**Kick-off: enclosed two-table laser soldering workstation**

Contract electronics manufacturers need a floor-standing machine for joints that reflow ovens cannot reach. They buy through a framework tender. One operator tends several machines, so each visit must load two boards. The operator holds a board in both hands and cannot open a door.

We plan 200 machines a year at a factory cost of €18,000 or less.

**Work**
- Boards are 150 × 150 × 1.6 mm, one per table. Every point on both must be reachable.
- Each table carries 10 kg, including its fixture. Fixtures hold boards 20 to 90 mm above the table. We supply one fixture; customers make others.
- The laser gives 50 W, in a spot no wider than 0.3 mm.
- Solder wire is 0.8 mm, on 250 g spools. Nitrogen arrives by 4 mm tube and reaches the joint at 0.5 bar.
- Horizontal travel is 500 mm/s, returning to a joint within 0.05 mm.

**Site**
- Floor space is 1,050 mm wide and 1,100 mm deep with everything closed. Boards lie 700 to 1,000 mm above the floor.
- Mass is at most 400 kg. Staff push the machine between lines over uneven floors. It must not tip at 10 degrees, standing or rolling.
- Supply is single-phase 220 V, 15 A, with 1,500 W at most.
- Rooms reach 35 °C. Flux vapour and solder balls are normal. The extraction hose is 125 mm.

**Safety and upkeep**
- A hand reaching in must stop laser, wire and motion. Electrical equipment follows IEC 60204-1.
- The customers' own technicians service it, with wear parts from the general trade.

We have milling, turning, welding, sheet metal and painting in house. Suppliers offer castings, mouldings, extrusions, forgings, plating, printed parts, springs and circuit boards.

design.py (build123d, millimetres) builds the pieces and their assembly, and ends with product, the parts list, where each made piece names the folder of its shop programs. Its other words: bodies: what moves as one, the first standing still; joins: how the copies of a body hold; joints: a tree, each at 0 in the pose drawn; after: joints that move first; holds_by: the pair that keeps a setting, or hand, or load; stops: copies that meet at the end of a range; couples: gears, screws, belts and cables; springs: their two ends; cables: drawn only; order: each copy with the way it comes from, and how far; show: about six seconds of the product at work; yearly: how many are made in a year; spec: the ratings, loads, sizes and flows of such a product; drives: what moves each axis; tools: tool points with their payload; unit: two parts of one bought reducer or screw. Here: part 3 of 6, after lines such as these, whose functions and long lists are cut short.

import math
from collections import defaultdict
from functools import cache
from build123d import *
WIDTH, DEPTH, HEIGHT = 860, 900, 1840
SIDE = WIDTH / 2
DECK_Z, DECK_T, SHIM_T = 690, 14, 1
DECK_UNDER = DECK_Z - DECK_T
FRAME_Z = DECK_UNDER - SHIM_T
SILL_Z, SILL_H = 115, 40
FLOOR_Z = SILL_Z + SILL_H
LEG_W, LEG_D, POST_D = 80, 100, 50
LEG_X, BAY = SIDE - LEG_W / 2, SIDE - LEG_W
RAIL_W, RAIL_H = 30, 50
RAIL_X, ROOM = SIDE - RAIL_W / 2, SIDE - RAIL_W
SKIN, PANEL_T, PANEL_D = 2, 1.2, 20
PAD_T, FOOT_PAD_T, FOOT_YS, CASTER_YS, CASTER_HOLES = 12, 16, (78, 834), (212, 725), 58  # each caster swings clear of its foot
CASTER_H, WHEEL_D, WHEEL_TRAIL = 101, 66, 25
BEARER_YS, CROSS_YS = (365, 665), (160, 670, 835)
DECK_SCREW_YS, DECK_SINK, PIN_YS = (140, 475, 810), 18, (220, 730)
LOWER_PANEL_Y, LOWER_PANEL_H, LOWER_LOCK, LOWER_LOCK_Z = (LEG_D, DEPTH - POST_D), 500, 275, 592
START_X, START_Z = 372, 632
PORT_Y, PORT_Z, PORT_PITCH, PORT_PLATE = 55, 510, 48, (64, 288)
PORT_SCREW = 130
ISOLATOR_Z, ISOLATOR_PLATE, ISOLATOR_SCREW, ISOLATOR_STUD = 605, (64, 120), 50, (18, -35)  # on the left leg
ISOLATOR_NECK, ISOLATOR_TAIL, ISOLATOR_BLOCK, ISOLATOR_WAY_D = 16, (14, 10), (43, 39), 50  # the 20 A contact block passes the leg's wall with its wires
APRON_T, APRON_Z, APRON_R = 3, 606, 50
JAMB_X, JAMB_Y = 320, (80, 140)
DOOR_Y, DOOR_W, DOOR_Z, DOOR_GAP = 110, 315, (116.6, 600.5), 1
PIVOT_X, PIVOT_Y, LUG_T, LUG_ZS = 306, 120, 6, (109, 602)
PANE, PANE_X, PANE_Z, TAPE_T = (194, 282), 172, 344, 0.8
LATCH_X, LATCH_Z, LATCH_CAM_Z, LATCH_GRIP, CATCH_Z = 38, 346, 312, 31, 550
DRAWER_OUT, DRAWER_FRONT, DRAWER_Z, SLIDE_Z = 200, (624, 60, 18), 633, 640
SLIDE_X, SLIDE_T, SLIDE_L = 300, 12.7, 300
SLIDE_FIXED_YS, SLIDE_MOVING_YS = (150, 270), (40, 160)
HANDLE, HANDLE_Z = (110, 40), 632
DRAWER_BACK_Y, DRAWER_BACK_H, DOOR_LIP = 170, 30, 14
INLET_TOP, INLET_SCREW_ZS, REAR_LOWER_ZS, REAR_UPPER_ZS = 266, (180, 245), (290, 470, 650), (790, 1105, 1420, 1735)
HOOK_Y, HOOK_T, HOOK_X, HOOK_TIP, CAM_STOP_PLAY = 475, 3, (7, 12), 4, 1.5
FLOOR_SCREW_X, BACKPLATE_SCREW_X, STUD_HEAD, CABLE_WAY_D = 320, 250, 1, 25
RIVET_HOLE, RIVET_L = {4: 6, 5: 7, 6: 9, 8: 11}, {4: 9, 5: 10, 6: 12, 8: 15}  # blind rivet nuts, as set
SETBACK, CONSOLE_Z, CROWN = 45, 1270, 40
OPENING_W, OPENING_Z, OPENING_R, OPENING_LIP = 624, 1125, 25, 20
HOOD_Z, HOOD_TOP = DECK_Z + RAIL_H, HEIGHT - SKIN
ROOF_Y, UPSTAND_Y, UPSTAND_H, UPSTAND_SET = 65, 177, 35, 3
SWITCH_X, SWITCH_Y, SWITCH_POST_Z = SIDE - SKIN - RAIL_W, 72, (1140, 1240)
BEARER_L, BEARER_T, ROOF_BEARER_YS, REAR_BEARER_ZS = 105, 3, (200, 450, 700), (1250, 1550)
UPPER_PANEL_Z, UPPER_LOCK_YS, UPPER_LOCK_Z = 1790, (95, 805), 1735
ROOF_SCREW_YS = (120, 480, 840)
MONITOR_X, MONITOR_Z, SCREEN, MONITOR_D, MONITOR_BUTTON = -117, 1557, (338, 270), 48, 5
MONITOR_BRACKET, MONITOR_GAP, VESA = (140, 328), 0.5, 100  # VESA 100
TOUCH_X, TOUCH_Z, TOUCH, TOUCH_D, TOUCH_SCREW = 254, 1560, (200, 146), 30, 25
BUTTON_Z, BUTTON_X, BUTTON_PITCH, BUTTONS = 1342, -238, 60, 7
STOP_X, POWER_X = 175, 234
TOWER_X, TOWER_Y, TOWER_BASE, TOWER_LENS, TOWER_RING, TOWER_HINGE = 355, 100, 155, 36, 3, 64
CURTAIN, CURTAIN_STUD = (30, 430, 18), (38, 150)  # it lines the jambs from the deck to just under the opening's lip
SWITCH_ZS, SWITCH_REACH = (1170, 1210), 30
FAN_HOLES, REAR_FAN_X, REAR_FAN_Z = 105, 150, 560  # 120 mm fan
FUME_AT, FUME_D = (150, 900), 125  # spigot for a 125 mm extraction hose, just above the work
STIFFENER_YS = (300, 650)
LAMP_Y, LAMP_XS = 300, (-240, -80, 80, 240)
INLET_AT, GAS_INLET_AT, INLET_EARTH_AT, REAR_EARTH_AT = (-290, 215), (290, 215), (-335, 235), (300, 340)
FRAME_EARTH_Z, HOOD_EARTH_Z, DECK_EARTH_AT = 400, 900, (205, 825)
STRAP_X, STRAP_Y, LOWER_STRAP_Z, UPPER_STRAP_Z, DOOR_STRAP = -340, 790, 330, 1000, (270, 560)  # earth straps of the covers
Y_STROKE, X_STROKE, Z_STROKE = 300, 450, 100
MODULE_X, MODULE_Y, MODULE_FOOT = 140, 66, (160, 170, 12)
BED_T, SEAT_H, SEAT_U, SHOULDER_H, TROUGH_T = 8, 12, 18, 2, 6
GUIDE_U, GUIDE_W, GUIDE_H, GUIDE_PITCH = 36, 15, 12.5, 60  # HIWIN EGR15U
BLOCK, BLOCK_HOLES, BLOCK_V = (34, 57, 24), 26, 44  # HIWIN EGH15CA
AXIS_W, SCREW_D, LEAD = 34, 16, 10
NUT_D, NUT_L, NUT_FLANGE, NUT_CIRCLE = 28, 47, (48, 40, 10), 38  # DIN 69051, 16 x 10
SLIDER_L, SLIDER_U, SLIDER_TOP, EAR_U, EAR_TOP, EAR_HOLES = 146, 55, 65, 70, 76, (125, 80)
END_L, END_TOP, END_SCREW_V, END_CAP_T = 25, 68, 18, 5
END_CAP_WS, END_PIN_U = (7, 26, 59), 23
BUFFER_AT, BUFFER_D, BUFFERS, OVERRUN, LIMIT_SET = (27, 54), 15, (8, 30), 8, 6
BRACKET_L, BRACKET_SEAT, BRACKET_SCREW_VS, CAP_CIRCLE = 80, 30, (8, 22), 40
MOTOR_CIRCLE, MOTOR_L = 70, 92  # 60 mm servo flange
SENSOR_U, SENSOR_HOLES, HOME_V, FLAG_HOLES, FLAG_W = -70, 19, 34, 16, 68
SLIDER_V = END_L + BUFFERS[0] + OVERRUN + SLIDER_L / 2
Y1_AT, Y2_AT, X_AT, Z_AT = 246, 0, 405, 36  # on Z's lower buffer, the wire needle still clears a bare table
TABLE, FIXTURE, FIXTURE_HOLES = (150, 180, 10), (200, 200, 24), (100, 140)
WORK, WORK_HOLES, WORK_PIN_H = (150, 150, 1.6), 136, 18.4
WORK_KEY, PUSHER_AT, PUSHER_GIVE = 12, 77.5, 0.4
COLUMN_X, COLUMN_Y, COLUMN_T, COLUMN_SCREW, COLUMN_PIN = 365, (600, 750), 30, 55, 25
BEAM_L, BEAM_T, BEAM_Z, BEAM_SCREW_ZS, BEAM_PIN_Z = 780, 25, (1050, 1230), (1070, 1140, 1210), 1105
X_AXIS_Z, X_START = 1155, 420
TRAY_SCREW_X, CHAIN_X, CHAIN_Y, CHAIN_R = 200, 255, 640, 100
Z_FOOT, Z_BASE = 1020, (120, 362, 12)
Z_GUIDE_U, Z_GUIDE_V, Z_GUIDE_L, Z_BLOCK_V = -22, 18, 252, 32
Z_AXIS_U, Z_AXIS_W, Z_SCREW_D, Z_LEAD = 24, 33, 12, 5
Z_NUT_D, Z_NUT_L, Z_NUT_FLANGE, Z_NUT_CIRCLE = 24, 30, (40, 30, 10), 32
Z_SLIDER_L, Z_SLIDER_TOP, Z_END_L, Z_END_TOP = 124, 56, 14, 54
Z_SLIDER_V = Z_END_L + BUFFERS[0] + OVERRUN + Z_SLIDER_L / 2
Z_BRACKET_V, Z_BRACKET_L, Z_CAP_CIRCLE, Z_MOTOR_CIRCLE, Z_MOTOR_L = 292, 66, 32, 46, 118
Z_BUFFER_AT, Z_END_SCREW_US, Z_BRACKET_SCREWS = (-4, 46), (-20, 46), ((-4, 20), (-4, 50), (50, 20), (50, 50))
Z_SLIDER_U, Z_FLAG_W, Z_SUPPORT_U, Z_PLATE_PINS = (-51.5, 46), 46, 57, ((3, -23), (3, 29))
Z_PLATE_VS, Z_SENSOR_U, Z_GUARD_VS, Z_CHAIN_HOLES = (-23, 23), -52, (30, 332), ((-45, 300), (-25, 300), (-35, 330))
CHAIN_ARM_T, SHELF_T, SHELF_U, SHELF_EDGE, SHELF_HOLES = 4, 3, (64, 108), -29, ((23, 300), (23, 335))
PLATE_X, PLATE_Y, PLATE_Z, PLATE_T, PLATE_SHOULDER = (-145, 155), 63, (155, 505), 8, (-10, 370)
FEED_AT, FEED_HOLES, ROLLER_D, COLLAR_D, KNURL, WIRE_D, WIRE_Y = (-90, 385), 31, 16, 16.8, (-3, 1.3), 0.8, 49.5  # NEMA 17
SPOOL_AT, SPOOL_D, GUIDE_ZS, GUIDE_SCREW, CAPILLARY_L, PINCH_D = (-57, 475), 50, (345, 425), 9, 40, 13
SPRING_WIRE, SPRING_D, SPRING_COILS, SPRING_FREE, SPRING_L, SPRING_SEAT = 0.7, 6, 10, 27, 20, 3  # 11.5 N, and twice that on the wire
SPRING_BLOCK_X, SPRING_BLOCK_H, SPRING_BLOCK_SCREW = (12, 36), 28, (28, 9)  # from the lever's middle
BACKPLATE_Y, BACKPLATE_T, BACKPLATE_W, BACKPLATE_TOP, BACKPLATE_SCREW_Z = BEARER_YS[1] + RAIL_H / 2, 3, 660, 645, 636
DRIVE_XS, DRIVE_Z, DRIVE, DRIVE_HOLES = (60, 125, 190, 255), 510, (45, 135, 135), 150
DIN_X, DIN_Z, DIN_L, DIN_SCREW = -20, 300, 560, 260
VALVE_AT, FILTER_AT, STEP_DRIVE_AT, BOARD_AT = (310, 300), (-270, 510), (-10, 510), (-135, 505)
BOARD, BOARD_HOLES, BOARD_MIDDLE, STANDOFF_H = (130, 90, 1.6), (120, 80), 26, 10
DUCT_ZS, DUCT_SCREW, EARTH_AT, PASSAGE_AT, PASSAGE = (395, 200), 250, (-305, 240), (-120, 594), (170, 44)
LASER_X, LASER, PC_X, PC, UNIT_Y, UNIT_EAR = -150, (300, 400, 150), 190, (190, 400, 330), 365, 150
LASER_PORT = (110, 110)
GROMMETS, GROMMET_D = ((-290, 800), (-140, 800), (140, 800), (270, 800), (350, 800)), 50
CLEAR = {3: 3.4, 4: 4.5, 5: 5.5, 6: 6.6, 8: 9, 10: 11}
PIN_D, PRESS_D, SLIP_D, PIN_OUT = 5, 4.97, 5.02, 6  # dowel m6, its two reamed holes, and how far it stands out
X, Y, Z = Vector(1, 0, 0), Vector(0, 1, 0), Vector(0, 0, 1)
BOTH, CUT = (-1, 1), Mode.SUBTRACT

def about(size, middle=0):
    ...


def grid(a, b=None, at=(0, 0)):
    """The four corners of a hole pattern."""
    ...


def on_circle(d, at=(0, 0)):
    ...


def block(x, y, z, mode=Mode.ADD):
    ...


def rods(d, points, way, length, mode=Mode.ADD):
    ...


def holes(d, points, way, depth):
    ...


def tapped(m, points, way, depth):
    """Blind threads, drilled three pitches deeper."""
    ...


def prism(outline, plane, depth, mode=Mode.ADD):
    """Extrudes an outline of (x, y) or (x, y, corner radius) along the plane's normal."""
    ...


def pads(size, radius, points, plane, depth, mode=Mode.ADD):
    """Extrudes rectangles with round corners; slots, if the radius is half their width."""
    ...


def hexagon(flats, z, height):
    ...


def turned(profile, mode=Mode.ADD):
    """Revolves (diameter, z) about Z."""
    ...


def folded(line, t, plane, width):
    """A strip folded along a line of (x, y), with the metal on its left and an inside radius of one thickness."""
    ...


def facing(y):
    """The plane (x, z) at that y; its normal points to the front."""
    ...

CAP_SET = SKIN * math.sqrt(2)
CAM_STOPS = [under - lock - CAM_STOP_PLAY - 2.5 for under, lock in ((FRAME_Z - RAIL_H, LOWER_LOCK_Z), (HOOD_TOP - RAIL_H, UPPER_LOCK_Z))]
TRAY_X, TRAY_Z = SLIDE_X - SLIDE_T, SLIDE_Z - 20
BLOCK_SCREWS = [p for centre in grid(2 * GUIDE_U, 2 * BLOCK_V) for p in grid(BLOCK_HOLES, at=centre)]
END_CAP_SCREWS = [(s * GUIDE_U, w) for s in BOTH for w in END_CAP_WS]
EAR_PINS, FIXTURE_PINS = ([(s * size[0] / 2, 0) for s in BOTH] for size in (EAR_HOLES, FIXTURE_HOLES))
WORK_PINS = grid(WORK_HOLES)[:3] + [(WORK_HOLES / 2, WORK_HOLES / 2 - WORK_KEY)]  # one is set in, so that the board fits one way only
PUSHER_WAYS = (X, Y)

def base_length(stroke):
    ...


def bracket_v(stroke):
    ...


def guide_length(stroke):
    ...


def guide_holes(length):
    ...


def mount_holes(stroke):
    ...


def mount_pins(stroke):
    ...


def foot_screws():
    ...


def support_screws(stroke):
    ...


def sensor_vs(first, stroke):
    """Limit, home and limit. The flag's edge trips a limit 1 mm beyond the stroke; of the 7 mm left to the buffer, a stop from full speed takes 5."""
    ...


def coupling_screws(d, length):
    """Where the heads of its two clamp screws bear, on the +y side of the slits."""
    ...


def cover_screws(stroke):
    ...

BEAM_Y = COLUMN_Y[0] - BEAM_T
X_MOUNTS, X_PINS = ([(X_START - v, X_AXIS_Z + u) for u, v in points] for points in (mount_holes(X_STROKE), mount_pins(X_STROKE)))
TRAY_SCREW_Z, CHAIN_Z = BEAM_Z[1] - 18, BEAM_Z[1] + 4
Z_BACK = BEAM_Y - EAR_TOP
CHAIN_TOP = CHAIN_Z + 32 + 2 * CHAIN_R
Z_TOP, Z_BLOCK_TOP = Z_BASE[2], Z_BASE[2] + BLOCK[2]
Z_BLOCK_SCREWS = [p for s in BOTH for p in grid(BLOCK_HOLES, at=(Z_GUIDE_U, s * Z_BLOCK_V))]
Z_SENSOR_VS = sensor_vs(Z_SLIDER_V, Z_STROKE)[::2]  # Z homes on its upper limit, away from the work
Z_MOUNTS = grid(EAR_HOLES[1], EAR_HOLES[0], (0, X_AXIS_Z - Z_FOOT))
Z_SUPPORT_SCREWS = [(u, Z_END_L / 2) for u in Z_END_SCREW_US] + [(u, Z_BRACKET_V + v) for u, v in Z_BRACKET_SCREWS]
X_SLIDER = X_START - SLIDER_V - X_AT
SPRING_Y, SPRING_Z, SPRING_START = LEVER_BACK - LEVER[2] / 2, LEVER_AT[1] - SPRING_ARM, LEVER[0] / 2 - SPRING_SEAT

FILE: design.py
@cache
def make_spring_block():
    """Seats the spring, and stops the lever when it is pressed open."""
    with BuildPart() as part:
        block(SPRING_BLOCK_X, about(SPRING_BLOCK_H), (0, 12))
        holes(SPRING_D + 0.3, [(SPRING_START + SPRING_L, 0, PLATE_Y - SPRING_Y)], -X, SPRING_L)
        holes(CLEAR[4], [(SPRING_BLOCK_SCREW[0], s * SPRING_BLOCK_SCREW[1], 0) for s in BOTH], Z, 12)
    return part.part


@cache
def make_wire_guide():
    with BuildPart() as part:
        block(about(28), about(20), (0, 19))
        holes(CLEAR[3], [(s * GUIDE_SCREW, 0, 0) for s in BOTH], Z, 19)
        holes(2.05, [(0, 10, PLATE_Y - WIRE_Y)], -Y, 20)
        tapped(5, [(0, -10, PLATE_Y - WIRE_Y)], Y, 7)
    return part.part


@cache
def make_spool_spindle():
    with BuildPart() as part:
        turned([(6, 0), (27, 0), (28, 0.5), (28, 2), (19.7, 2), (19.7, 29.8), (18.7, 30.3), (6, 30.3), (6, 17), (5, 17), (5, 10), (6, 10)])
    return part.part


@cache
def make_thumb_screw():
    with BuildPart() as part:  # DIN 653 M6 x 10
        turned([(0, -10), (5, -10), (6, -9.5), (6, 0), (23, 0), (24, 0.5), (24, 4.5), (23, 5), (0, 5)])
    return part.part


@cache
def make_spool():
    with BuildPart() as part:
        turned([(20, 0), (58, 0), (58, 2), (SPOOL_D, 2), (SPOOL_D, 26), (58, 26), (58, 28), (20, 28)])
    return part.part


# ================================================================ electrics: each unit's back is z = 0
ON_BACKPLATE = {  # where the screws of each unit go, as (x, z) in the machine
    "drives": [(x, DRIVE_Z + s * DRIVE_HOLES / 2) for x in DRIVE_XS for s in BOTH],
    "stepper": [(STEP_DRIVE_AT[0], STEP_DRIVE_AT[1] + s * 55) for s in BOTH],
    "filter": [(FILTER_AT[0], FILTER_AT[1] + s * 55) for s in BOTH],
    "valve": [(VALVE_AT[0], VALVE_AT[1] + s * 55) for s in BOTH],
    "rail": [(DIN_X + s * DIN_SCREW, DIN_Z) for s in BOTH],
    "ducts": [(s * DUCT_SCREW, z) for z in DUCT_ZS for s in BOTH],
}
BACKPLATE_BACK, UNIT_Z = BACKPLATE_Y + BACKPLATE_T, FLOOR_Z + SKIN
BOARD_POSTS = grid(*BOARD_HOLES) + [(BOARD_MIDDLE, s * BOARD_HOLES[1] / 2) for s in BOTH]
STANDOFFS = [(BOARD_AT[0] - x, BOARD_AT[1] + y) for x, y in BOARD_POSTS]


@cache
def make_backplate():
    with BuildPart() as part:
        folded([(-38, UNIT_Z), (BACKPLATE_T, UNIT_Z), (BACKPLATE_T, BACKPLATE_TOP)], BACKPLATE_T, Plane.YZ.offset(-BACKPLATE_W / 2), BACKPLATE_W)
        holes(RIVET_HOLE[4], [(x, 0, z) for points in ON_BACKPLATE.values() for x, z in points], Y, BACKPLATE_T)
        holes(3, [(x, 0, z) for x, z in STANDOFFS], Y, BACKPLATE_T)
        holes(CLEAR[6], [(EARTH_AT[0], 0, EARTH_AT[1])], Y, BACKPLATE_T)
        holes(CLEAR[5], [(s * BACKPLATE_SCREW_X, 0, BACKPLATE_SCREW_Z) for s in BOTH], Y, BACKPLATE_T)
        holes(CLEAR[5], [(x, y - BACKPLATE_Y, UNIT_Z) for x, y in BACKPLATE_FOOT_SCREWS], Z, BACKPLATE_T)
        pads(PASSAGE, 10, [PASSAGE_AT], facing(BACKPLATE_T), BACKPLATE_T, CUT)
    return part.part


@cache
def make_edge_trim():
    """A U-section round the backplate's window; the plate lies between z = 0 and its thickness."""
    grown = lambda by: (PASSAGE[0] + 2 * by, PASSAGE[1] + 2 * by)
    with BuildPart() as part:
        pads(PASSAGE, 10, [(0, 0)], Plane.XY, BACKPLATE_T)
        for z in (-1.5, BACKPLATE_T):
            pads(grown(3), 13, [(0, 0)], Plane.XY.offset(z), 1.5)
        pads(grown(-2), 8, [(0, 0)], Plane.XY.offset(-1.5), BACKPLATE_T + 3, CUT)
    return part.part


def flanged_unit(size, span):
    pads((size[0], span + 12), 3, [(0, 0)], Plane.XY, 3)
    block(about(size[0]), about(size[1]), (0, size[2]))
    holes(CLEAR[4], [(0, s * span / 2, 0) for s in BOTH], Z, 3)


@cache
def make_servo_drive():
    with BuildPart() as part:
        flanged_unit(DRIVE, DRIVE_HOLES)
        with Locations((DRIVE[0] / 2, 0, 50)), Locations(*[(0, 0, 9 * k) for k in range(-4, 5)]):
            Box(16, DRIVE[1], 5, mode=CUT)
        for x, y, high in ((-12, -30, 60), (10, 25, 36), (10, -35, 22)):
            block(about(11, x), about(high, y), (DRIVE[2], DRIVE[2] + 12))
    return part.part


@cache
def make_small_unit(size):
    with BuildPart() as part:
        flanged_unit(size, 110)
        block(about(12), about(size[1] - 20), (size[2], size[2] + 10))
    return part.part


@cache
def make_din_rail():
    with BuildPart() as part:  # TS 35 x 7.5
        prism([(-13.5, 0), (13.5, 0), (13.5, 6.5), (17.5, 6.5), (17.5, 7.5), (12.5, 7.5), (12.5, 1), (-12.5, 1), (-12.5, 7.5), (-17.5, 7.5), (-17.5, 6.5), (-13.5, 6.5)], Plane.YZ.offset(-DIN_L / 2), DIN_L)
        holes(CLEAR[4], [(s * DIN_SCREW, 0, 0) for s in BOTH], Z, 1)
    return part.part


@cache
def make_rail_unit(wide, high, deep):
    """A device that clips over the lips of a 35 mm rail."""
    with BuildPart() as part:
        block(about(wide), about(high), (7.5, 0.65 * deep))
        block(about(wide), about(high / 2), (7.5, deep))
        for s in BOTH:
            prism([(s * 17.5, 7.5), (s * 17.5, 6.5), (s * 16.9, 6.5), (s * 17.5, 3.5), (s * 19, 3.5), (s * 19, 7.5)], Plane.YZ.offset(-wide / 2), wide)
        poles = max(int(wide // 15), 2)
        holes(6, [(wide * ((k + 0.5) / poles - 0.5), s * 0.38 * high, 0.65 * deep) for k in range(poles) for s in BOTH], -Z, 5)
    return part.part


@cache
def make_wiring_duct():
    length = 2 * DUCT_SCREW + 40
    with BuildPart() as part:
        block(about(length), about(34), (0, 50))
        block(about(length), about(31), (1.5, 50), CUT)
        with Locations((0, 0, 35)), GridLocations(30, 0, 17, 1):
            Box(14, 34, 50, mode=CUT)
        holes(CLEAR[4], [(s * DUCT_SCREW, 0, 0) for s in BOTH], Z, 1.5)
    return part.part


@cache
def make_interface_board():
    with BuildPart() as part:
        block(about(BOARD[0]), about(BOARD[1]), (0, BOARD[2]))
        holes(3.2, [(*p, 0) for p in BOARD_POSTS], Z, BOARD[2])
    return part.part


@cache
def make_standoff():
    with BuildPart() as part:
        hexagon(5.5, 0, STANDOFF_H)
        rods(3, [(0, 0, 0)], -Z, 5)
        holes(3, [(0, 0, STANDOFF_H)], -Z, 7)
    return part.part


def floor_unit(size):
    """A case on two mounting strips, with its front toward -y and a fan outlet behind."""
    pads(size[:2], 4, [(0, 0)], Plane.XY, size[2])
    pads((size[0] + 36, 30), 4, [(0, s * UNIT_EAR) for s in BOTH], Plane.XY, 2)
    holes(CLEAR[5], [(*p, 0) for p in grid(size[0] + 20, 2 * UNIT_EAR)], Z, 2)
    holes(90, [(-size[0] / 2 + 55, size[1] / 2, size[2] - 70)], -Y, 4)
    pads((size[0] / 2 - 20, 4), 2, [(-size[0] / 4, 25 + 10 * k) for k in range(10)], facing(3 - size[1] / 2), 3, CUT)


@cache
def make_laser_unit():
    with BuildPart() as part:
        floor_unit(LASER)
        block((20, 110), (-LASER[1] / 2, 2 - LASER[1] / 2), (85, 120), CUT)
        rods(20, [(x, -LASER[1] / 2, 45) for x in (40, 90)], -Y, 10)
        rods(16, [(LASER_PORT[0], LASER[1] / 2, LASER_PORT[1])], Y, 12)
        block((10, 80), (LASER[1] / 2, LASER[1] / 2 + 10), (40, 65))
    return part.part


@cache
def make_computer():
    with BuildPart() as part:
        floor_unit(PC)
        block((-70, 70), (-PC[1] / 2, 2 - PC[1] / 2), (250, 292), CUT)
        rods(16, [(50, -PC[1] / 2, 200)], -Y, 3)
        for z in (60, 100, 140):
            block((-70, 30), (PC[1] / 2, PC[1] / 2 + 10), (z, z + 16))
    return part.part


# ================================================================ shared hole patterns, on the floor plan
DECK_SCREWS = [(s * RAIL_X, y) for s in BOTH for y in DECK_SCREW_YS] + [(0, y) for y in BEARER_YS]
HOOD_SCREWS = [(s * RAIL_X, y) for s in BOTH for y in PIN_YS]
COLUMN_SCREWS = [(s * COLUMN_X, sum(COLUMN_Y) / 2 + k * COLUMN_SCREW) for s in BOTH for k in BOTH]
COLUMN_PINS = [(s * COLUMN_X, sum(COLUMN_Y) / 2 + k * COLUMN_PIN) for s in BOTH for k in BOTH]
MODULE_FOOT_SCREWS, MODULE_PINS = ([(s * MODULE_X + u, MODULE_Y + v) for s in BOTH for u, v in points] for points in (foot_screws(), mount_pins(Y_STROKE)))
FLOOR_SCREWS = [(s * FLOOR_SCREW_X, y) for s in BOTH for y in CROSS_YS[::2]]
BACKPLATE_FOOT_SCREWS = [(s * BACKPLATE_SCREW_X, CROSS_YS[1]) for s in BOTH]
UNIT_SCREWS = [p for x, size in ((LASER_X, LASER), (PC_X, PC)) for p in grid(size[0] + 20, 2 * UNIT_EAR, (x, UNIT_Y))]

# ================================================================ where each copy stands, in the order of assembly
PLACES, BODIES, JOINS, ORDER, FASTENERS, EARTH_STUDS = defaultdict(list), defaultdict(list), [], [], {}, {}
STEPS, WORLD = [ORDER], Location()
SCREW_NAMES = {"ISO4762": "Cap screw", "ISO7380": "Button screw", "ISO10642": "Countersunk screw", "ISO4026": "Set screw"}


def at(origin, z=Z, x=None):
    return Location(Plane(origin=origin, z_dir=z, x_dir=x or (Y if abs(z.X) > 0.9 else X)))


def turned_by(frame, way):
    return [round(v, 6) for v in (frame * Pos(way)).position - frame.position]


def place(piece, places, body="frame", frame=WORLD):
    names = []
    for where in places:
        PLACES[piece].append(frame * (where if isinstance(where, Location) else Pos(where)))
        names.append(f"{piece}-{len(PLACES[piece])}")
    BODIES[body] += names
    return names


def step(names, way=Z, travel=80, frame=WORLD):
    if isinstance(way, list):
        STEPS[-1].append({"put": names, "path": [turned_by(frame, move) for move in way]})
    else:
        STEPS[-1].append({"put": names, "from": turned_by(frame, way), "travel": travel})
    return names


def put(piece, places, way=Z, travel=80, body="frame", frame=WORLD):
    return step(place(piece, places, body, frame), way, travel, frame)


def screws(m, length, points, way, body="frame", frame=WORLD, standard="ISO4762", travel=None, then=(), locked=False):
    """Screws whose heads bear at the points and look toward way; then is the rest of their way in."""
    piece = f"{SCREW_NAMES[standard]} M{m}x{length}" + " with thread lock" * locked
    FASTENERS[piece] = (standard, m, length)
    travel = travel or length + 15
    return put(piece, [at(p, way) for p in points], [way * travel, *then] if then else way, travel, body, frame)


def buttons(*args, **more):
    return screws(*args, standard="ISO7380", **more)


def begin(group):
    STEPS[-1].append({"group": group, "steps": []})
    STEPS.append(STEPS[-1][-1]["steps"])


def end(way=Z, travel=80, frame=WORLD):
    STEPS.pop()
    step(["@" + STEPS[-1][-1]["group"]], way, travel, frame)


def join(kind, these, those):
    """Joins each of these to the copy at its place in those, or all to a single one."""
    JOINS.extend([a, those[k % len(those)], kind] for k, a in enumerate(these))

def panel_part(piece, nut, points, out, sheet, x=None):
    """A control that goes through a panel from outside, with its nut behind."""
    names = put(piece, [at(p, out, x) for p in points], out, 90)
    put(nut, [at(Vector(p) - out * sheet, -out, x) for p in points], -out, 70)
    return names


def rivet_nuts(m, points, way, walls, body="frame", travel=20, then=()):
    join("crimp", put(f"Rivet nut M{m}", [at(p, way) for p in points], [way * travel, *then] if then else way, travel, body), walls)


def dowels(points, out, into, body="frame", frame=WORLD, length=16, slotted=False):
    """Two pins, pressed in at the points so that they stand out toward out. The second is a diamond pin, unless it goes into a slot."""
    across = (Vector(points[1]) - Vector(points[0])).cross(out).normalized()
    for piece, point, seat in zip(("Dowel", "Dowel" if slotted else "Diamond pin"), points, into * 2):
        join("press", put(f"{piece} {PIN_D}x{length}", [at(Vector(point) + out * PIN_OUT, -out, across)], out, 40, body, frame), [seat])


def earth_stud(name, on, point, out, body="frame"):
    """A welded stud, masked from the coat, with toothed washer, ring terminal and nut."""
    stud = lambda off: [at(Vector(point) + out * off, out)]
    join("weld", on, put("Weld stud", stud(0), out, 40, body))
    for piece, off in (("Toothed washer M4", STUD_HEAD), ("Earth terminal M4", STUD_HEAD + 0.5), ("Nut M4", STUD_HEAD + 1.5)):
        put(piece, stud(off), out, 40, body)
    EARTH_STUDS[name] = body, Vector(point), out


def fans(centres, out):
    """Guarded fans behind a panel, with screws right through them; centres lie on its inside."""
    corners = [Vector(p) + (a, 0, b) for p in centres for a, b in grid(FAN_HOLES)]
    put("Fan", [at(p, -out) for p in centres], -out)
    put("Fan guard", [at(Vector(p) - out * 25, -out) for p in centres], -out)
    buttons(4, 35, [p + out * PANEL_T for p in corners], out, locked=True)
    put("Nut M4", [at(p - out * 27, -out) for p in corners], -out)


def base_frame():
    middle = SILL_Z + SILL_H / 2
    sills = put("Sill", [(s * LEG_X, 0, middle) for s in BOTH])
    for y, way in ((CAP_SET + SILL_H / 2, -Y), (DEPTH - CAP_SET - SILL_H / 2, Y)):
        out = (way - Z).normalized()
        join("weld", put("Sill cap", [at((s * LEG_X, y, middle), out) for s in BOTH], out), sills)
    for piece, ys, t in (("Foot pad", FOOT_YS, FOOT_PAD_T), ("Caster pad", CASTER_YS, PAD_T)):
        join("weld", put(piece, [(s * LEG_X, y, SILL_Z - t) for y in ys for s in BOTH], -Z), sills)
    bearers = put("Floor bearer", [(0, y, middle) for y in CROSS_YS])
    legs = put("Left leg", [(-LEG_X, LEG_D / 2, FLOOR_Z)]) + put("Right leg", [(LEG_X, LEG_D / 2, FLOOR_Z)])
    rear = put("Rear leg", [(s * LEG_X, DEPTH - POST_D / 2, FLOOR_Z) for s in BOTH])
    rails = put("Side rail", [(s * RAIL_X, LEG_D, FRAME_Z - RAIL_H / 2) for s in BOTH])
    beams = put("Deck bearer", [(0, y, FRAME_Z - RAIL_H / 2) for y in BEARER_YS])
    back = put("Rear rail", [(0, DEPTH - POST_D / 2, FRAME_Z - RAIL_H / 4)])
    jambs = put("Jamb", [(s * (BAY + JAMB_X) / 2, sum(JAMB_Y) / 2, LUG_ZS[0]) for s in BOTH], -Y, 160)
    runners = put("Slide bearer", [Location((s * (SLIDE_X + JAMB_X) / 2, APRON_T, SLIDE_Z), (0, 180 * (s < 0), 0)) for s in BOTH])
    lugs = put("Hinge lug", [Location((s * PIVOT_X, PIVOT_Y, z), (0, 0, 180 * (s < 0))) for z in LUG_ZS for s in BOTH], -Y, 160)
    apron = put("Apron", [at((0, APRON_T, APRON_Z), -Y)], -Y)
    post = put("Door post", [(0, DOOR_Y + PANEL_D, SILL_Z)], -Y, 160)
    for pair in ((legs, sills), (rear, sills), (rails, legs), (rails, rear), (rear, back), (jambs, legs), (jambs, sills), (runners, jambs), (runners, beams[:1]), (legs, apron), (lugs, jambs), (post, bearers)):
        join("weld", *pair)
    for side in (0, 1):
        join("weld", bearers, [sills[side]])
        join("weld", beams, [rails[side]])
    for s, rail, leg, jamb in zip(BOTH, rails, rear, jambs):
        join("weld", put("Rail hook", [at((s * SIDE, HOOK_Y + s * HOOK_T / 2, FLOOR_Z + LOWER_PANEL_H), Y * -s, X * s)], X * s), [rail])
        earth_stud(("frame", s), [leg], (s * BAY, DEPTH - POST_D / 2, FRAME_EARTH_Z), X * -s)
        earth_stud(("leg", s), [leg], (s * LEG_X, DEPTH - POST_D, LOWER_STRAP_Z), -Y)
        earth_stud(("jamb", s), [jamb], (s * (BAY + JAMB_X) / 2, JAMB_Y[1], DOOR_STRAP[1]), Y)
    rivet_nuts(6, [(s * LEG_X, y, FLOOR_Z) for y in PIN_YS for s in BOTH], Z, sills)
    rivet_nuts(5, [(*p, FLOOR_Z) for p in FLOOR_SCREWS], Z, bearers[::2])
    rivet_nuts(5, [(*p, FLOOR_Z) for p in BACKPLATE_FOOT_SCREWS], Z, bearers[1:2])
    rivet_nuts(5, [(s * BACKPLATE_SCREW_X, BACKPLATE_Y, BACKPLATE_SCREW_Z) for s in BOTH], Y, beams[1:])
    rivet_nuts(5, [(s * LEG_X, DEPTH, z) for z in INLET_SCREW_ZS + REAR_LOWER_ZS for s in BOTH], Y, rear)
    rivet_nuts(8, [(*p, FRAME_Z) for p in DECK_SCREWS], Z, rails[:1] * 3 + rails[1:] * 3 + beams)
    rivet_nuts(4, [(SIDE, PORT_Y, PORT_Z + s * PORT_SCREW) for s in BOTH], X, legs[1:])
    rivet_nuts(4, [(-SIDE, PORT_Y, ISOLATOR_Z + s * ISOLATOR_SCREW) for s in BOTH], -X, legs[:1])
    for s, runner in zip(BOTH, runners):
        rivet_nuts(4, [(s * SLIDE_X, y, SLIDE_Z) for y in SLIDE_FIXED_YS], X * -s, [runner])
    join("snap", put("Leg grommet", [at((s * LEG_X, LEG_D, PORT_Z), Y) for s in BOTH], Y), legs)


CASTERS = {f"{row} {side}": (s * LEG_X, y) for row, y in zip(("front", "rear"), CASTER_YS) for side, s in zip(("left", "right"), BOTH)}
WHEEL_Z = SILL_Z - PAD_T - CASTER_H + WHEEL_D / 2


def running_gear():
    under = SILL_Z - PAD_T
    for name, (x, y) in CASTERS.items():
        piece = "Caster" if y == CASTER_YS[0] else "Brake caster"
        wheel = place(f"{piece} wheel", [at((x + WHEEL_TRAIL, y, WHEEL_Z), Y)], f"{name} wheel")
        step(place(f"{piece} plate", [(x, y, under)]) + place(piece, [(x, y, under)], f"{name} caster") + wheel, -Z)
    screws(8, 12, [(*p, under - 3) for y in CASTER_YS for s in BOTH for p in grid(CASTER_HOLES - 12, CASTER_HOLES, (s * LEG_X, y))], -Z, travel=110)
    for k, (x, y) in enumerate((s * LEG_X, y) for y in FOOT_YS for s in BOTH):
        begin(f"foot {k + 1}")
        step(place("Levelling foot", [(x, y, 0)]) + place("Foot rubber", [(x, y, 0)]))
        put("Nut M16", [(x, y, SILL_Z - FOOT_PAD_T - 14.8)])
        end(-Z)


def base_fittings():
    for s, leg in zip(BOTH, ("Left leg-1", "Right leg-1")):
        put("Start disc", [at((s * START_X, 0, START_Z), -Y)], -Y)
        put("Start button", [at((s * START_X, -1, START_Z), -Y)], -Y)
        put("Panel nut M19", [at((s * START_X, 3, START_Z), Y, Z)], Y, 180)
        join("snap", put("Service grommet", [at((s * START_X, LEG_D, START_Z), Y)], Y), [leg])
    begin("isolator")
    earth_stud("isolator", put("Isolator plate", [at((-SIDE, PORT_Y, ISOLATOR_Z), -X)], -X), (-SIDE, PORT_Y + ISOLATOR_STUD[0], ISOLATOR_Z + ISOLATOR_STUD[1]), X)
    handle = panel_part("Main switch", "Panel nut M22", [(-SIDE - SKIN, PORT_Y, ISOLATOR_Z)], -X, SKIN)
    join("snap", put("Main switch block", [at((ISOLATOR_NECK - SIDE - SKIN, PORT_Y, ISOLATOR_Z), -X)], X), handle)
    end(-X)
    buttons(4, 12, [(-SIDE - SKIN, PORT_Y, ISOLATOR_Z + s * ISOLATOR_SCREW) for s in BOTH], -X)
    begin("socket strip")
    put("Port plate", [at((SIDE, PORT_Y, PORT_Z), X)], X)
    panel_part("Port socket", "Panel nut M16", [(SIDE + SKIN, PORT_Y, PORT_Z + k * PORT_PITCH) for k in range(-2, 3)], X, SKIN)
    end(X)
    buttons(4, 12, [(SIDE + SKIN, PORT_Y, PORT_Z + s * PORT_SCREW) for s in BOTH], X)
    begin("floor")
    floor = put("Floor plate", [(0, 0, FLOOR_Z)])
    rivet_nuts(5, [(*p, FLOOR_Z + SKIN) for p in UNIT_SCREWS], Z, floor)
    end([Z * 15, Y * 800])
    buttons(5, 12, [(*p, FLOOR_Z + SKIN) for p in FLOOR_SCREWS], Z)
    screws(6, 12, [(s * LEG_X, y, FLOOR_Z) for s in BOTH for y in PIN_YS], Z)


def drawer():
    for s in BOTH:
        channel = Location((s * SLIDE_X, 0, SLIDE_Z), (0, 180 * (s < 0), 0))
        step(place("Slide channel", [channel]) + place("Slide runner", [Pos(0, -DRAWER_OUT, 0) * channel], "drawer"), -Y, 340)
        buttons(4, 10, [(s * (SLIDE_X - 1.2), y, SLIDE_Z) for y in SLIDE_FIXED_YS], X * -s, locked=True)
    face = -DRAWER_OUT - DRAWER_FRONT[2]
    begin("drawer")
    tray = put("Drawer tray", [(0, -DRAWER_OUT, SLIDE_Z)], body="drawer")
    front = put("Drawer front", [at((0, face, DRAWER_Z), Y, -X)], -Y, body="drawer")
    join("weld", front + put("Drawer back", [at((0, DRAWER_BACK_Y + SKIN - DRAWER_OUT, TRAY_Z + SKIN), -Y)], body="drawer"), tray)
    for s in BOTH:
        rivet_nuts(4, [(s * TRAY_X, y - DRAWER_OUT, SLIDE_Z) for y in SLIDE_MOVING_YS], X * s, tray, "drawer")
    join("snap", put("Drawer handle", [at((0, face, HANDLE_Z), -Y)], -Y, body="drawer"), front)
    end(-Y, 340)
    for s in BOTH:
        buttons(4, 10, [(s * (TRAY_X + 1.2), y - DRAWER_OUT, SLIDE_Z) for y in SLIDE_MOVING_YS], X * s, "drawer", locked=True)
    join("rests", put("Keyboard", [(-75, -105, TRAY_Z + SKIN)], body="drawer") + put("Mouse", [(190, -115, TRAY_Z + SKIN)], body="drawer"), tray)


def doors():
    put("Door catch", [at((-12, DOOR_Y + PANEL_D, CATCH_Z), -Y)], -Y, 160)
    for s, name in zip(BOTH, ("Left door", "Right door")):
        body = name.lower()
        begin(body)
        leaf = put(name, [at((0, DOOR_Y, PANE_Z), Y, -X)], body=body)
        earth_stud(("door", s), leaf, (s * DOOR_STRAP[0], DOOR_Y + PANEL_T, DOOR_STRAP[1]), Y, body)
        tape = put("Pane tape", [at((s * PANE_X, DOOR_Y + PANEL_T, PANE_Z), Y)], Y, body=body)
        join("glue", leaf + put("Door pane", [at((s * PANE_X, DOOR_Y + PANEL_T + TAPE_T, PANE_Z), Y)], Y, body=body), tape)
        end(-Y, 160)
        put("Door washer", [(s * PIVOT_X, PIVOT_Y, LUG_ZS[0] + LUG_T)], -Y, 160)
        for z, way in ((LUG_ZS[0] + LUG_T, Z), (LUG_ZS[1], -Z)):
            put("Pivot screw", [at((s * PIVOT_X, PIVOT_Y, z), way)], [way * 60, Y * 30, -X * s * 60, Z * 700])


def door_latch():
    latch = place("Latch body", [at((LATCH_X, DOOR_Y, LATCH_Z), -Y)], "right door")
    step(latch + place("Latch spindle", [at((LATCH_X, DOOR_Y, LATCH_CAM_Z), -Y)], "latch"), -Y)
    join("snap", latch, ["Right door-1"])
    behind = (LATCH_X, DOOR_Y + LATCH_GRIP + 3, LATCH_CAM_Z)
    put("Latch tongue", [at(behind, -Y)], [Y * 20, Z * 500], body="latch")
    buttons(5, 10, [behind], Y, "latch", locked=True)


def deck():
    put("Deck shim", [(*p, FRAME_Z) for p in DECK_SCREWS])  # each picked for its place, so that the welded frame doesn't bend the ground deck
    plate = put("Deck", [(0, 0, DECK_Z)])
    screws(8, 30, [(*p, DECK_Z - 0.04) for p in DECK_SCREWS], Z, standard="ISO10642")
    join("snap", put("Grommet", [(*p, DECK_Z) for p in GROMMETS]), plate)
    begin("deck earth")  # washer and terminal go onto the screw first
    under = lambda off: (*DECK_EARTH_AT, DECK_UNDER - off)
    screws(6, 12, [under(2.7)], -Z)
    for piece, off in (("Earth terminal M6", 0.7), ("Toothed washer M6", 0)):
        put(piece, [at(under(off), -Z)])
    end([-Z * 60, Y * 120])


CURTAIN_Y, CURTAIN_Z = SETBACK + SKIN + STUD_HEAD, DECK_Z + 1 + CURTAIN[1] / 2


def hood():
    begin("hood")
    sills = put("Hood sill", [(s * RAIL_X, 0, DECK_Z + RAIL_H / 2) for s in BOTH])
    rears = put("Hood rear post", [(s * RAIL_X, DEPTH - POST_D / 2, HOOD_Z) for s in BOTH])
    top = HOOD_TOP - RAIL_H / 2
    eaves = put("Hood eave", [(s * RAIL_X, 0, top) for s in BOTH])
    cross = put("Hood cross rail", [(0, ROOF_Y, top), (0, DEPTH - RAIL_W / 2, top)]) + put("Hood cross rail", [(0, DEPTH - RAIL_W / 2, DECK_Z + RAIL_H / 2)], Y)
    cheeks = put("Cheek", [at((x, 0, 0), X) for x in (-SIDE, SIDE - SKIN)], -Y)
    posts = put("Switch post", [Location((s * (SWITCH_X + RAIL_W / 2), SWITCH_Y, SWITCH_POST_Z[0]), (0, 0, 180 * (s < 0))) for s in BOTH], -Y, 120)
    surround = put("Surround", [(0, SETBACK, DECK_Z)], -Y)
    console = put("Console", [(0, 0, 0)], -Y)
    for pair in ((posts, cheeks), (rears, sills), (rears, eaves), (eaves, cross[:1]), (eaves, cross[1:2]), (sills, cross[2:]), (cheeks, sills), (cheeks, eaves), (cheeks, surround), (cheeks, console), (console, surround), (console, cross)):
        join("weld", *pair)  # TIG, the outside seams ground flush
    join("weld", put("Side upstand", [at((x, 0, HOOD_Z), X) for x in (-ROOM - UPSTAND_SET - SKIN, ROOM + UPSTAND_SET)]), sills)
    join("weld", put("Rear upstand", [at((0, DEPTH - RAIL_W + UPSTAND_SET + SKIN, HOOD_Z), -Y)], Y), cross[2:])
    join("weld", put("Cable bearer", [at((s * (SIDE - 4), y, HOOD_TOP - RAIL_H), -Z, X * -s) for y in ROOF_BEARER_YS for s in BOTH], -Z), eaves)
    join("weld", put("Cable bearer", [at((s * (SIDE - 4), DEPTH - POST_D, z), -Y, X * -s) for z in REAR_BEARER_ZS for s in BOTH], -Y), rears)
    for s, eave, post in zip(BOTH, eaves, rears):
        join("weld", put("Eave hook", [at((s * SIDE, HOOK_Y + s * HOOK_T / 2, UPPER_PANEL_Z), Y * -s, X * s)], -Z), [eave])
        earth_stud(("hood", s), [post], (s * ROOM, DEPTH - POST_D / 2, HOOD_EARTH_Z), X * -s)
        earth_stud(("post", s), [post], (s * RAIL_X, DEPTH - POST_D, UPPER_STRAP_Z), -Y)
    earth_stud("eave", eaves[:1], (-ROOM, STRAP_Y, top), X)
    stud = lambda s, off: [at((s * (OPENING_W / 2 + CURTAIN_STUD[0]), SETBACK + SKIN + off, CURTAIN_Z + k * CURTAIN_STUD[1]), Y) for k in BOTH]
    join("weld", put("Weld stud", stud(-1, 0) + stud(1, 0), Y), surround)
    join("weld", put("Monitor bracket", [at((MONITOR_X, SKIN, MONITOR_Z), -Y)], Y), console)  # spot welds
    rivet_nuts(5, [(s * RAIL_X, y, HOOD_TOP) for y in ROOF_SCREW_YS for s in BOTH], Z, eaves)
    rivet_nuts(5, [(s * RAIL_X, DEPTH, z) for z in REAR_UPPER_ZS for s in BOTH], Y, rears)
    for s in BOTH:
        put("Hood sleeve", [(s * RAIL_X, y, DECK_Z + 2) for y in PIN_YS], [Z * 60, X * s * 60])
    bezel = SKIN + MONITOR_GAP
    power = place("Monitor button", [at((MONITOR_X + SCREEN[0] / 2, bezel + 1, MONITOR_Z - SCREEN[1] / 2 - MONITOR_BUTTON), -Y)])
    step(place("Monitor", [at((MONITOR_X, bezel, MONITOR_Z), -Y)]) + place("Monitor screen", [at((MONITOR_X, bezel + 3, MONITOR_Z), -Y)]) + power, [X * 270, Y * 200])
    buttons(4, 10, [(x, bezel + MONITOR_D + SKIN, z) for x, z in grid(VESA, at=(MONITOR_X, MONITOR_Z))], Y)
    touch = step(place("Touch panel", [at((TOUCH_X, 0, TOUCH_Z), -Y)]) + place("Touch glass", [at((TOUCH_X, -3.5, TOUCH_Z), -Y)]), -Y)
    join("glue", touch[1:], touch[:1])  # bonded by its maker
    put("Touch panel strap", [at((TOUCH_X, 0, TOUCH_Z), -Y)], Y)
    buttons(4, 10, [(TOUCH_X + s * TOUCH_SCREW, TOUCH_D + SKIN, TOUCH_Z) for s in BOTH], Y)
    panel_part("Function button", "Panel nut M12", [(BUTTON_X + k * BUTTON_PITCH, 0, BUTTON_Z) for k in range(BUTTONS)], -Y, SKIN)
    panel_part("Power button", "Panel nut M19", [(POWER_X, 0, BUTTON_Z)], -Y, SKIN)
    put("Stop disc", [at((STOP_X, 0, BUTTON_Z), -Y)], -Y)
    panel_part("Emergency stop button", "Panel nut M22", [(STOP_X, -1, BUTTON_Z)], -Y, SKIN + 1)
    for s, post, piece in zip(BOTH, posts, ("Light curtain sender", "Light curtain receiver")):
        inward = X * -s
        put(piece, [at((s * OPENING_W / 2, CURTAIN_Y, CURTAIN_Z), Y, -inward)], Y)
        put("Nut M4", stud(s, STUD_HEAD + 3), Y)
        rivet_nuts(4, [(s * SWITCH_X, SWITCH_Y, z) for z in SWITCH_ZS], inward, [post])
        put("Guard switch", [at((s * SWITCH_X, SWITCH_Y, SWITCH_ZS[s > 0]), inward, Y)], inward)
        screws(4, 25, [(s * (SWITCH_X - 13), SWITCH_Y, z) for z in SWITCH_ZS], inward)
    end(Z, 1200)
    for s in BOTH:
        screws(6, 65, [(s * RAIL_X, y, HOOD_Z + 2) for y in PIN_YS], Z, then=[X * s * 60])


def roof():
    begin("roof")
    earth_stud("roof", put("Roof", [(0, 0, HOOD_TOP)]), (STRAP_X, STRAP_Y, HOOD_TOP), -Z)
    tier = lambda k, off=0: (TOWER_X, TOWER_Y, HEIGHT + TOWER_BASE + (TOWER_LENS + TOWER_RING) * k + off)
    lenses = [name for k, colour in enumerate(("green", "amber", "red")) for name in place(f"Tower lens {colour}", [tier(k)])]
    hinge = place("Tower hinge screw", [at((TOWER_X, TOWER_Y - 17, HEIGHT + TOWER_HINGE), -Y)])
    step(place("Tower base", [(TOWER_X, TOWER_Y, HEIGHT)]) + hinge + lenses + place("Tower ring", [tier(k, TOWER_LENS) for k in range(2)]))
    put("Panel nut M20", [at((TOWER_X, TOWER_Y, HOOD_TOP), -Z)], -Z)
    put("Work lamp", [(0, LAMP_Y, HOOD_TOP)], -Z)
    buttons(4, 10, [(x, LAMP_Y, HEIGHT) for x in LAMP_XS], Z)
    end()
    buttons(5, 12, [(s * RAIL_X, y, HEIGHT) for s in BOTH for y in ROOF_SCREW_YS], Z)


def side_panels():
    """Each drops over two screw heads and a hook. A key turns both cams a quarter, toward the panel's middle; then it is lifted 10 and taken off."""
    middle = sum(LOWER_PANEL_Y) / 2
    for k, (s, upper) in enumerate(zip(BOTH, ("Left upper panel", "Right upper panel"))):
        out, face = X * s, s * (SIDE + PANEL_D)
        lower = "Lower panel", middle, FLOOR_Z, [(middle + j * LOWER_LOCK, LOWER_LOCK_Z) for j in BOTH], LOWER_STRAP_Z
        for (piece, y, z, locks, strap), stop in zip((lower, (upper, 0, HOOD_Z, [(y, UPPER_LOCK_Z) for y in UPPER_LOCK_YS], UPPER_STRAP_Z)), CAM_STOPS):
            begin(f"{piece.lower()} {k + 1}")
            panel = put(piece, [at((face, y, z), -out, Y * -s)])
            if piece == upper:
                join("weld", put("Panel stiffener", [at((face - s * PANEL_T, y, z), -out, Y * -s) for y in STIFFENER_YS], -out), panel)  # spot welds
            earth_stud(("upper" if piece == upper else "lower", s), panel, (face - s * PANEL_T, STRAP_Y, strap + 70), -out)
            for hand, lock in zip(("clockwise", "anticlockwise")[::s], locks):
                panel_part(f"Panel lock {hand}", "Panel nut M18", [(face, *lock)], out, PANEL_T, Y * s)
            end([Z * 10, out * 100])
            for lock in locks:
                begin(f"lock cam {len(PLACES['Lock cam']) + 1}")
                put("Lock cam", [at((s * ROOM, *lock), -out, Y * -s)])
                screws(5, 12, [(s * (ROOM - 3), lock[0], lock[1] + stop)], -out, locked=True)
                end([-out * 60, -Z * 60, Y * DEPTH])
            buttons(5, 10, [(s * (ROOM - 3), *p) for p in locks], -out, travel=60, then=[Y * DEPTH], locked=True)


def rear_panels():
    outside, inlet = DEPTH + PANEL_T, DEPTH + SKIN
    inside = lambda p: (p[0], DEPTH, p[1])
    begin("inlet panel")
    earth_stud("inlet", put("Inlet panel", [at((0, inlet, 0), -Y)], Y), inside(INLET_EARTH_AT), -Y)
    panel_part("Mains gland", "Panel nut M20", [(INLET_AT[0], inlet, INLET_AT[1])], Y, SKIN)
    panel_part("Gas inlet", "Panel nut M12", [(GAS_INLET_AT[0], inlet, GAS_INLET_AT[1])], Y, SKIN)
    end(Y)
    buttons(5, 12, [(s * LEG_X, inlet, z) for s in BOTH for z in INLET_SCREW_ZS], Y)
    begin("lower rear panel")
    earth_stud("lower rear", put("Lower rear panel", [at((0, outside, 0), -Y)], Y), inside(REAR_EARTH_AT), -Y)
    fans([inside((s * REAR_FAN_X, REAR_FAN_Z)) for s in BOTH], Y)
    end(Y)
    begin("upper rear panel")
    earth_stud("upper rear", put("Upper rear panel", [at((0, outside, 0), -Y)], Y), inside((STRAP_X, UPPER_STRAP_Z)), -Y)
    put("Fume spigot", [at((FUME_AT[0], outside, FUME_AT[1]), Y)], Y)
    buttons(4, 10, [(x, outside + 1, z) for x, z in grid(FAN_HOLES, at=FUME_AT)], Y, locked=True)
    put("Nut M4", [at(inside(p), -Y) for p in grid(FAN_HOLES, at=FUME_AT)], -Y)
    end(Y)
    buttons(5, 12, [(s * x, outside, z) for s in BOTH for x, zs in ((LEG_X, REAR_LOWER_ZS), (RAIL_X, REAR_UPPER_ZS)) for z in zs], Y)


AXIS_PARTS = {}  # for each axis: ball screw, ball nut, stator and rotor


def bearing(name, where, way, fixed, turning, frame, travel=40):
    inner = place(f"Bearing {name} inner ring", [where], turning, frame)
    return inner, step(place(f"Bearing {name} outer ring", [where], fixed, frame) + inner, way, travel, frame)[:1]


def sensors(u, vs, floor, body, frame):
    put("Slot sensor", [(u, v, floor) for v in vs], Z, 80, body, frame)
    screws(3, 8, [(u, v + s * SENSOR_HOLES / 2, floor + 3) for v in vs for s in BOTH], Z, body, frame, travel=60)


def drive_end(axis, size, u, w, v, screw, fixed, frame):
    """The fixed bearings in their bracket, then lock nut, coupling and motor; v is the bracket's face."""
    big, turning = size == "", f"{axis} screw"
    name, wide, circle, m, length, gap, d, long, motor_circle = ("7001", 8, CAP_CIRCLE, 4, BRACKET_L, 33, 32, 35, MOTOR_CIRCLE) if big else ("708", 7, Z_CAP_CIRCLE, 3, Z_BRACKET_L, 28, 25, 28, Z_MOTOR_CIRCLE)
    along = lambda offset, way=Y: at((u, v + offset, w), way, X if way == -Y else -X)
    begin(f"{axis} fixed end")
    put("Motor bracket" if big else "Z motor bracket", [(0, v, 0)], Z, 80, fixed, frame)
    for k in (1, 0):
        bearing(name, along(2 + k * wide), -Y, fixed, turning, frame)
    put("Bearing cap" if big else "Z bearing cap", [along(0)], -Y, 40, fixed, frame)
    screws(m, 16 if big else 12, [(a, v - 6, b) for a, b in on_circle(circle, (u, w))], -Y, fixed, frame)
    spot = BUFFER_AT if big else Z_BUFFER_AT
    put("Long buffer", [at((spot[0], v, spot[1]), -Y)], -Y, 40, fixed, frame)
    end(Y, 120, frame)
    put(f"Lock nut M{12 if big else 8}", [along(2 + 2 * wide)], Y, 100, turning, frame)
    coupling = put(f"Coupling {d}", [along(gap)], Y, 100, turning, frame)
    stator, rotor = (place(f"Servo {200 if big else 100} W {part}", [along(length, -Y)], body, frame) for part, body in (("stator", fixed), ("rotor", turning)))
    step(stator + rotor, Y, 60, frame)
    screws(m + 1, 16 if big else 12, [(a, v + length + 6, b) for a, b in on_circle(motor_circle, (u, w))], Y, fixed, frame, travel=140)
    screws(3, 10, [(u - a, v + gap + c, w + b) for a, b, c in coupling_screws(d, long)], Z, turning, frame, travel=60)
    join("clamp", coupling * 2, screw + rotor)
    return stator + rotor


def module(axis, letter, frame, stroke, position):
    length, v, turning = guide_length(stroke), SLIDER_V + position, f"{axis} screw"
    base = put(f"{letter} base", [WORLD], frame=frame)
    sensors(SENSOR_U, sensor_vs(SLIDER_V, stroke), TROUGH_T, "frame", frame)
    put(f"{letter} profile rail 15", [(s * GUIDE_U, END_L + 2, SEAT_H) for s in BOTH], frame=frame)
    screws(4, 16, [(s * GUIDE_U, END_L + 2 + hole, SEAT_H + GUIDE_H - 5.3) for s in BOTH for hole in guide_holes(length)], Z, frame=frame, travel=80)
    for k in (1, -1):
        put("Guide block 15", [at((s * GUIDE_U, v + k * BLOCK_V, SEAT_H), Z, X * k) for s in BOTH], -Y, v + 120, axis, frame)
    begin(f"{axis} carriage")
    dowels([(u, v, EAR_TOP) for u, _ in EAR_PINS], Z, put("Slider", [(0, v, 0)], body=axis, frame=frame), axis, frame)
    screw, nut = place(f"{letter} ball screw", [at((0, 0, AXIS_W), Y)], turning, frame), place(f"{letter} ball nut", [at((0, v + SLIDER_L / 2, AXIS_W), Y)], axis, frame)
    step(screw + nut, Y, v + SLIDER_L, frame)
    screws(5, 20, [(a, v + SLIDER_L / 2 + NUT_FLANGE[2], b) for a, b in on_circle(NUT_CIRCLE, (0, AXIS_W))], Y, axis, frame)
    end(Z, 100, frame)
    screws(4, 30, [(a, v + b, SLIDER_TOP - 4.5) for a, b in BLOCK_SCREWS], Z, axis, frame)
    begin(f"{axis} floating end")
    put("End block", [WORLD], frame=frame)
    put("Short buffer", [at((BUFFER_AT[0], END_L, BUFFER_AT[1]), Y)], Y, frame=frame)
    end(-Y, 60, frame)
    join("press", bearing("6000", at((0, END_L - 12, AXIS_W), Y), -Y, "frame", turning, frame)[0], screw)
    join("clamp", put("Circlip", [at((0, END_L - 13.05, AXIS_W), Y)], -Y, 40, turning, frame), screw)
    AXIS_PARTS[axis] = screw + nut + drive_end(axis, "", 0, AXIS_W, bracket_v(stroke), screw, "frame", frame)
    screws(5, 60, [(*p, END_TOP - 6) for p in support_screws(stroke)], Z, frame=frame)
    join("press", put("Dowel 4x14", [at((END_PIN_U, 8.5, END_CAP_WS[0]), -Y)], -Y, frame=frame), base)
    put("End cap", [at((0, 0, 0), -Y)], -Y, frame=frame)
    buttons(4, 12, [(a, -END_CAP_T, b) for a, b in END_CAP_SCREWS], -Y, frame=frame)
    put("Sensor flag", [at((-EAR_U, v, FLAG_W), -X, -Y)], Z, 80, axis, frame)
    buttons(3, 6, [(-EAR_U - PANEL_T, v + s * FLAG_HOLES / 2, FLAG_W) for s in BOTH], -X, axis, frame)
    put(f"{letter} cover", [(0, 0, END_TOP)], frame=frame)
    buttons(4, 8, [(*p, END_TOP + SKIN) for p in cover_screws(stroke)], Z, frame=frame)


Y_FRAMES = [Pos(s * MODULE_X, MODULE_Y, DECK_Z + MODULE_FOOT[2]) for s in BOTH]
X_FRAME = at((X_START, BEAM_Y, X_AXIS_Z), -Y, Z)
Z_FRAME = at((X_SLIDER, Z_BACK, Z_FOOT), -Y)
TABLE_Z = DECK_Z + MODULE_FOOT[2] + EAR_TOP
TABLE_AT = [Vector(s * MODULE_X, MODULE_Y + SLIDER_V + position, TABLE_Z + TABLE[2]) for s, position in zip(BOTH, (Y1_AT, Y2_AT))]


def tables():
    """Each module is built and run in on the bench, and goes onto the deck on two dowels."""
    length, foot = base_length(Y_STROKE), -MODULE_FOOT[2]
    for axis, frame, position, top in zip(("Y1", "Y2"), Y_FRAMES, (Y1_AT, Y2_AT), TABLE_AT):
        begin(f"{axis} module")
        module(axis, "Y", frame, Y_STROKE, position)
        feet = put("Module foot", [(0, 0, foot), at((0, length, foot), Z, -X)], -Z, frame=frame)
        dowels([(*p, foot) for p in mount_pins(Y_STROKE)], -Z, feet, frame=frame, length=24)
        screws(5, 16, [(*p, foot + 5.5) for p in mount_holes(Y_STROKE)], -Z, frame=frame)
        end(Z, 150)
        screws(6, 16, [(*p, -6.5) for p in foot_screws()], Z, frame=frame, travel=110)
        put("Table", [top - Z * TABLE[2]], body=axis)
        screws(5, 16, [top + Vector(*p, -5.2) for p in grid(*EAR_HOLES)], Z, axis)
    table, nest = TABLE_AT[0], TABLE_AT[0] + Z * FIXTURE[2]
    begin("fixture")
    dowels([table + Vector(p) for p in FIXTURE_PINS], -Z, put("Fixture", [table], body="Y1"), "Y1")
    pins = put("Work pin", [nest + Vector(p) for p in WORK_PINS], body="Y1")
    put("Side pusher", [at(nest + way * PUSHER_AT, Z, way) for way in PUSHER_WAYS], body="Y1")
    end()
    screws(6, 25, [nest + Vector(*p, -7) for p in grid(*FIXTURE_HOLES)], Z, "Y1")
    play = PUSHER_AT + PUSHER_GIVE - 3 - WORK[0] / 2
    join("rests", put("Work board", [nest + (play, play, WORK_PIN_H)], body="Y1") * 4, pins)


def bridge():
    columns = []
    for s in BOTH:
        begin(f"column {len(columns) + 1}")
        columns += put("Column", [(s * COLUMN_X, sum(COLUMN_Y) / 2, DECK_Z)])
        dowels([(x, y, DECK_Z) for x, y in COLUMN_PINS if x * s > 0], -Z, columns[-1:])
        end()
        screws(10, 35, [(x, y, DECK_UNDER) for x, y in COLUMN_SCREWS if x * s > 0], -Z, travel=100, then=[X * s * 120])
    dowels([(s * COLUMN_X, COLUMN_Y[0], BEAM_PIN_Z) for s in BOTH], -Y, columns, slotted=True)
    beam = put("Bridge beam", [(0, BEAM_Y, BEAM_Z[0])], -Y)
    screws(8, 30, [(s * COLUMN_X, BEAM_Y + 10, z) for s in BOTH for z in BEAM_SCREW_ZS], -Y)
    dowels([(x, BEAM_Y, z) for x, z in X_PINS], -Y, beam, slotted=True)
    tray = put("Chain tray", [(0, COLUMN_Y[0] + SKIN, CHAIN_Z - SKIN)])
    rivet_nuts(4, [(CHAIN_X + 12, CHAIN_Y + s * 24, CHAIN_Z) for s in BOTH], Z, tray)
    buttons(5, 10, [(s * TRAY_SCREW_X, COLUMN_Y[0] + SKIN, TRAY_SCREW_Z) for s in BOTH], Y)
    put("Chain end", [(CHAIN_X, CHAIN_Y, CHAIN_Z)])
    buttons(4, 12, [(CHAIN_X + 12, CHAIN_Y + s * 24, CHAIN_Z + 3) for s in BOTH], Z)


CHAIN_ARM_X = X_SLIDER + Z_CHAIN_HOLES[2][0]

def z_axis():
    frame, v, end_v = Z_FRAME, Z_SLIDER_V + Z_AT, Z_SLIDER_V + Z_AT + Z_SLIDER_L / 2
    put("Z base", [WORLD], Z, 80, "X", frame)
    screws(5, 16, [(*p, Z_TOP - 5.5) for p in Z_MOUNTS], Z, "X", frame)
    put("Z profile rail 15", [(Z_GUIDE_U, Z_GUIDE_V, Z_TOP)], Z, 80, "X", frame)
    screws(4, 16, [(Z_GUIDE_U, Z_GUIDE_V + hole, Z_TOP + GUIDE_H - 5.3) for hole in guide_holes(Z_GUIDE_L)], Z, "X", frame)
    sensors(Z_SENSOR_U, Z_SENSOR_VS, Z_TOP, "X", frame)
    for k in BOTH:
        put("Guide block 15", [at((Z_GUIDE_U, v + k * Z_BLOCK_V, Z_TOP), Z, X * k)], Y, Z_BASE[1], "Z", frame)
    begin("Z carriage")
    dowels([(a, v + b, Z_SLIDER_TOP) for a, b in Z_PLATE_PINS], Z, put("Z slider", [(0, v, 0)], Z, 80, "Z", frame), "Z", frame)
    screw, nut = place("Z ball screw", [at((Z_AXIS_U, 0, Z_AXIS_W), Y)], "Z screw", frame), place("Z ball nut", [at((Z_AXIS_U, end_v, Z_AXIS_W), Y)], "Z", frame)
    step(screw + nut, Y, end_v + 20, frame)
    screws(4, 20, [(a, end_v + Z_NUT_FLANGE[2], b) for a, b in on_circle(Z_NUT_CIRCLE, (Z_AXIS_U, Z_AXIS_W))], Y, "Z", frame)
    put("Z flag", [at((Z_SLIDER_U[0], v, Z_FLAG_W), -X, -Y)], -X, 40, "Z", frame)
    buttons(3, 6, [(Z_SLIDER_U[0] - PANEL_T, v + s * FLAG_HOLES / 2, Z_FLAG_W) for s in BOTH], -X, "Z", frame)
    end(Z, 100, frame)
    screws(4, 20, [(a, v + b, Z_SLIDER_TOP - 5.5) for a, b in Z_BLOCK_SCREWS], Z, "Z", frame)
    begin("Z floating end")
    put("Z end block", [WORLD], Z, 80, "X", frame)
    put("Short buffer", [at((Z_BUFFER_AT[0], Z_END_L, Z_BUFFER_AT[1]), Y)], Y, 40, "X", frame)
    join("press", bearing("626", at((Z_AXIS_U, Z_END_L - 9, Z_AXIS_W), Y), Y, "X", "Z screw", frame)[0], screw)
    end(-Y, 60, frame)
    AXIS_PARTS["Z"] = screw + nut + drive_end("Z", "Z", Z_AXIS_U, Z_AXIS_W, Z_BRACKET_V, screw, "X", frame)
    screws(5, 45, [(*p, Z_END_TOP - 6) for p in Z_SUPPORT_SCREWS], Z, "X", frame)
    for s in BOTH:
        put("Z guard", [at((s * Z_BASE[0] / 2, sum(Z_GUARD_VS) / 2, 0), X * s, Y * s)], X * s, 40, "X", frame)
        buttons(4, 8, [(s * (Z_BASE[0] / 2 + PANEL_T), hole, Z_TOP / 2) for hole in Z_GUARD_VS], X * s, "X", frame)
    begin("chain arm")
    put("Chain arm", [WORLD], -Z, 80, "X", frame)
    put("Chain end", [at((CHAIN_ARM_X - 12, CHAIN_Y, CHAIN_TOP), -Z)], -Z, 40, "X")
    buttons(4, 8, [(CHAIN_ARM_X, CHAIN_Y + s * 24, CHAIN_TOP - 3) for s in BOTH], -Z, "X", travel=50)
    end(Y)
    buttons(5, 12, [(*p, -CHAIN_ARM_T) for p in Z_CHAIN_HOLES], -Z, "X", frame)
    put("Cable shelf", [WORLD], Y, 200, "X", frame)
    buttons(5, 12, [(*p, -SHELF_T) for p in SHELF_HOLES], -Z, "X", frame)
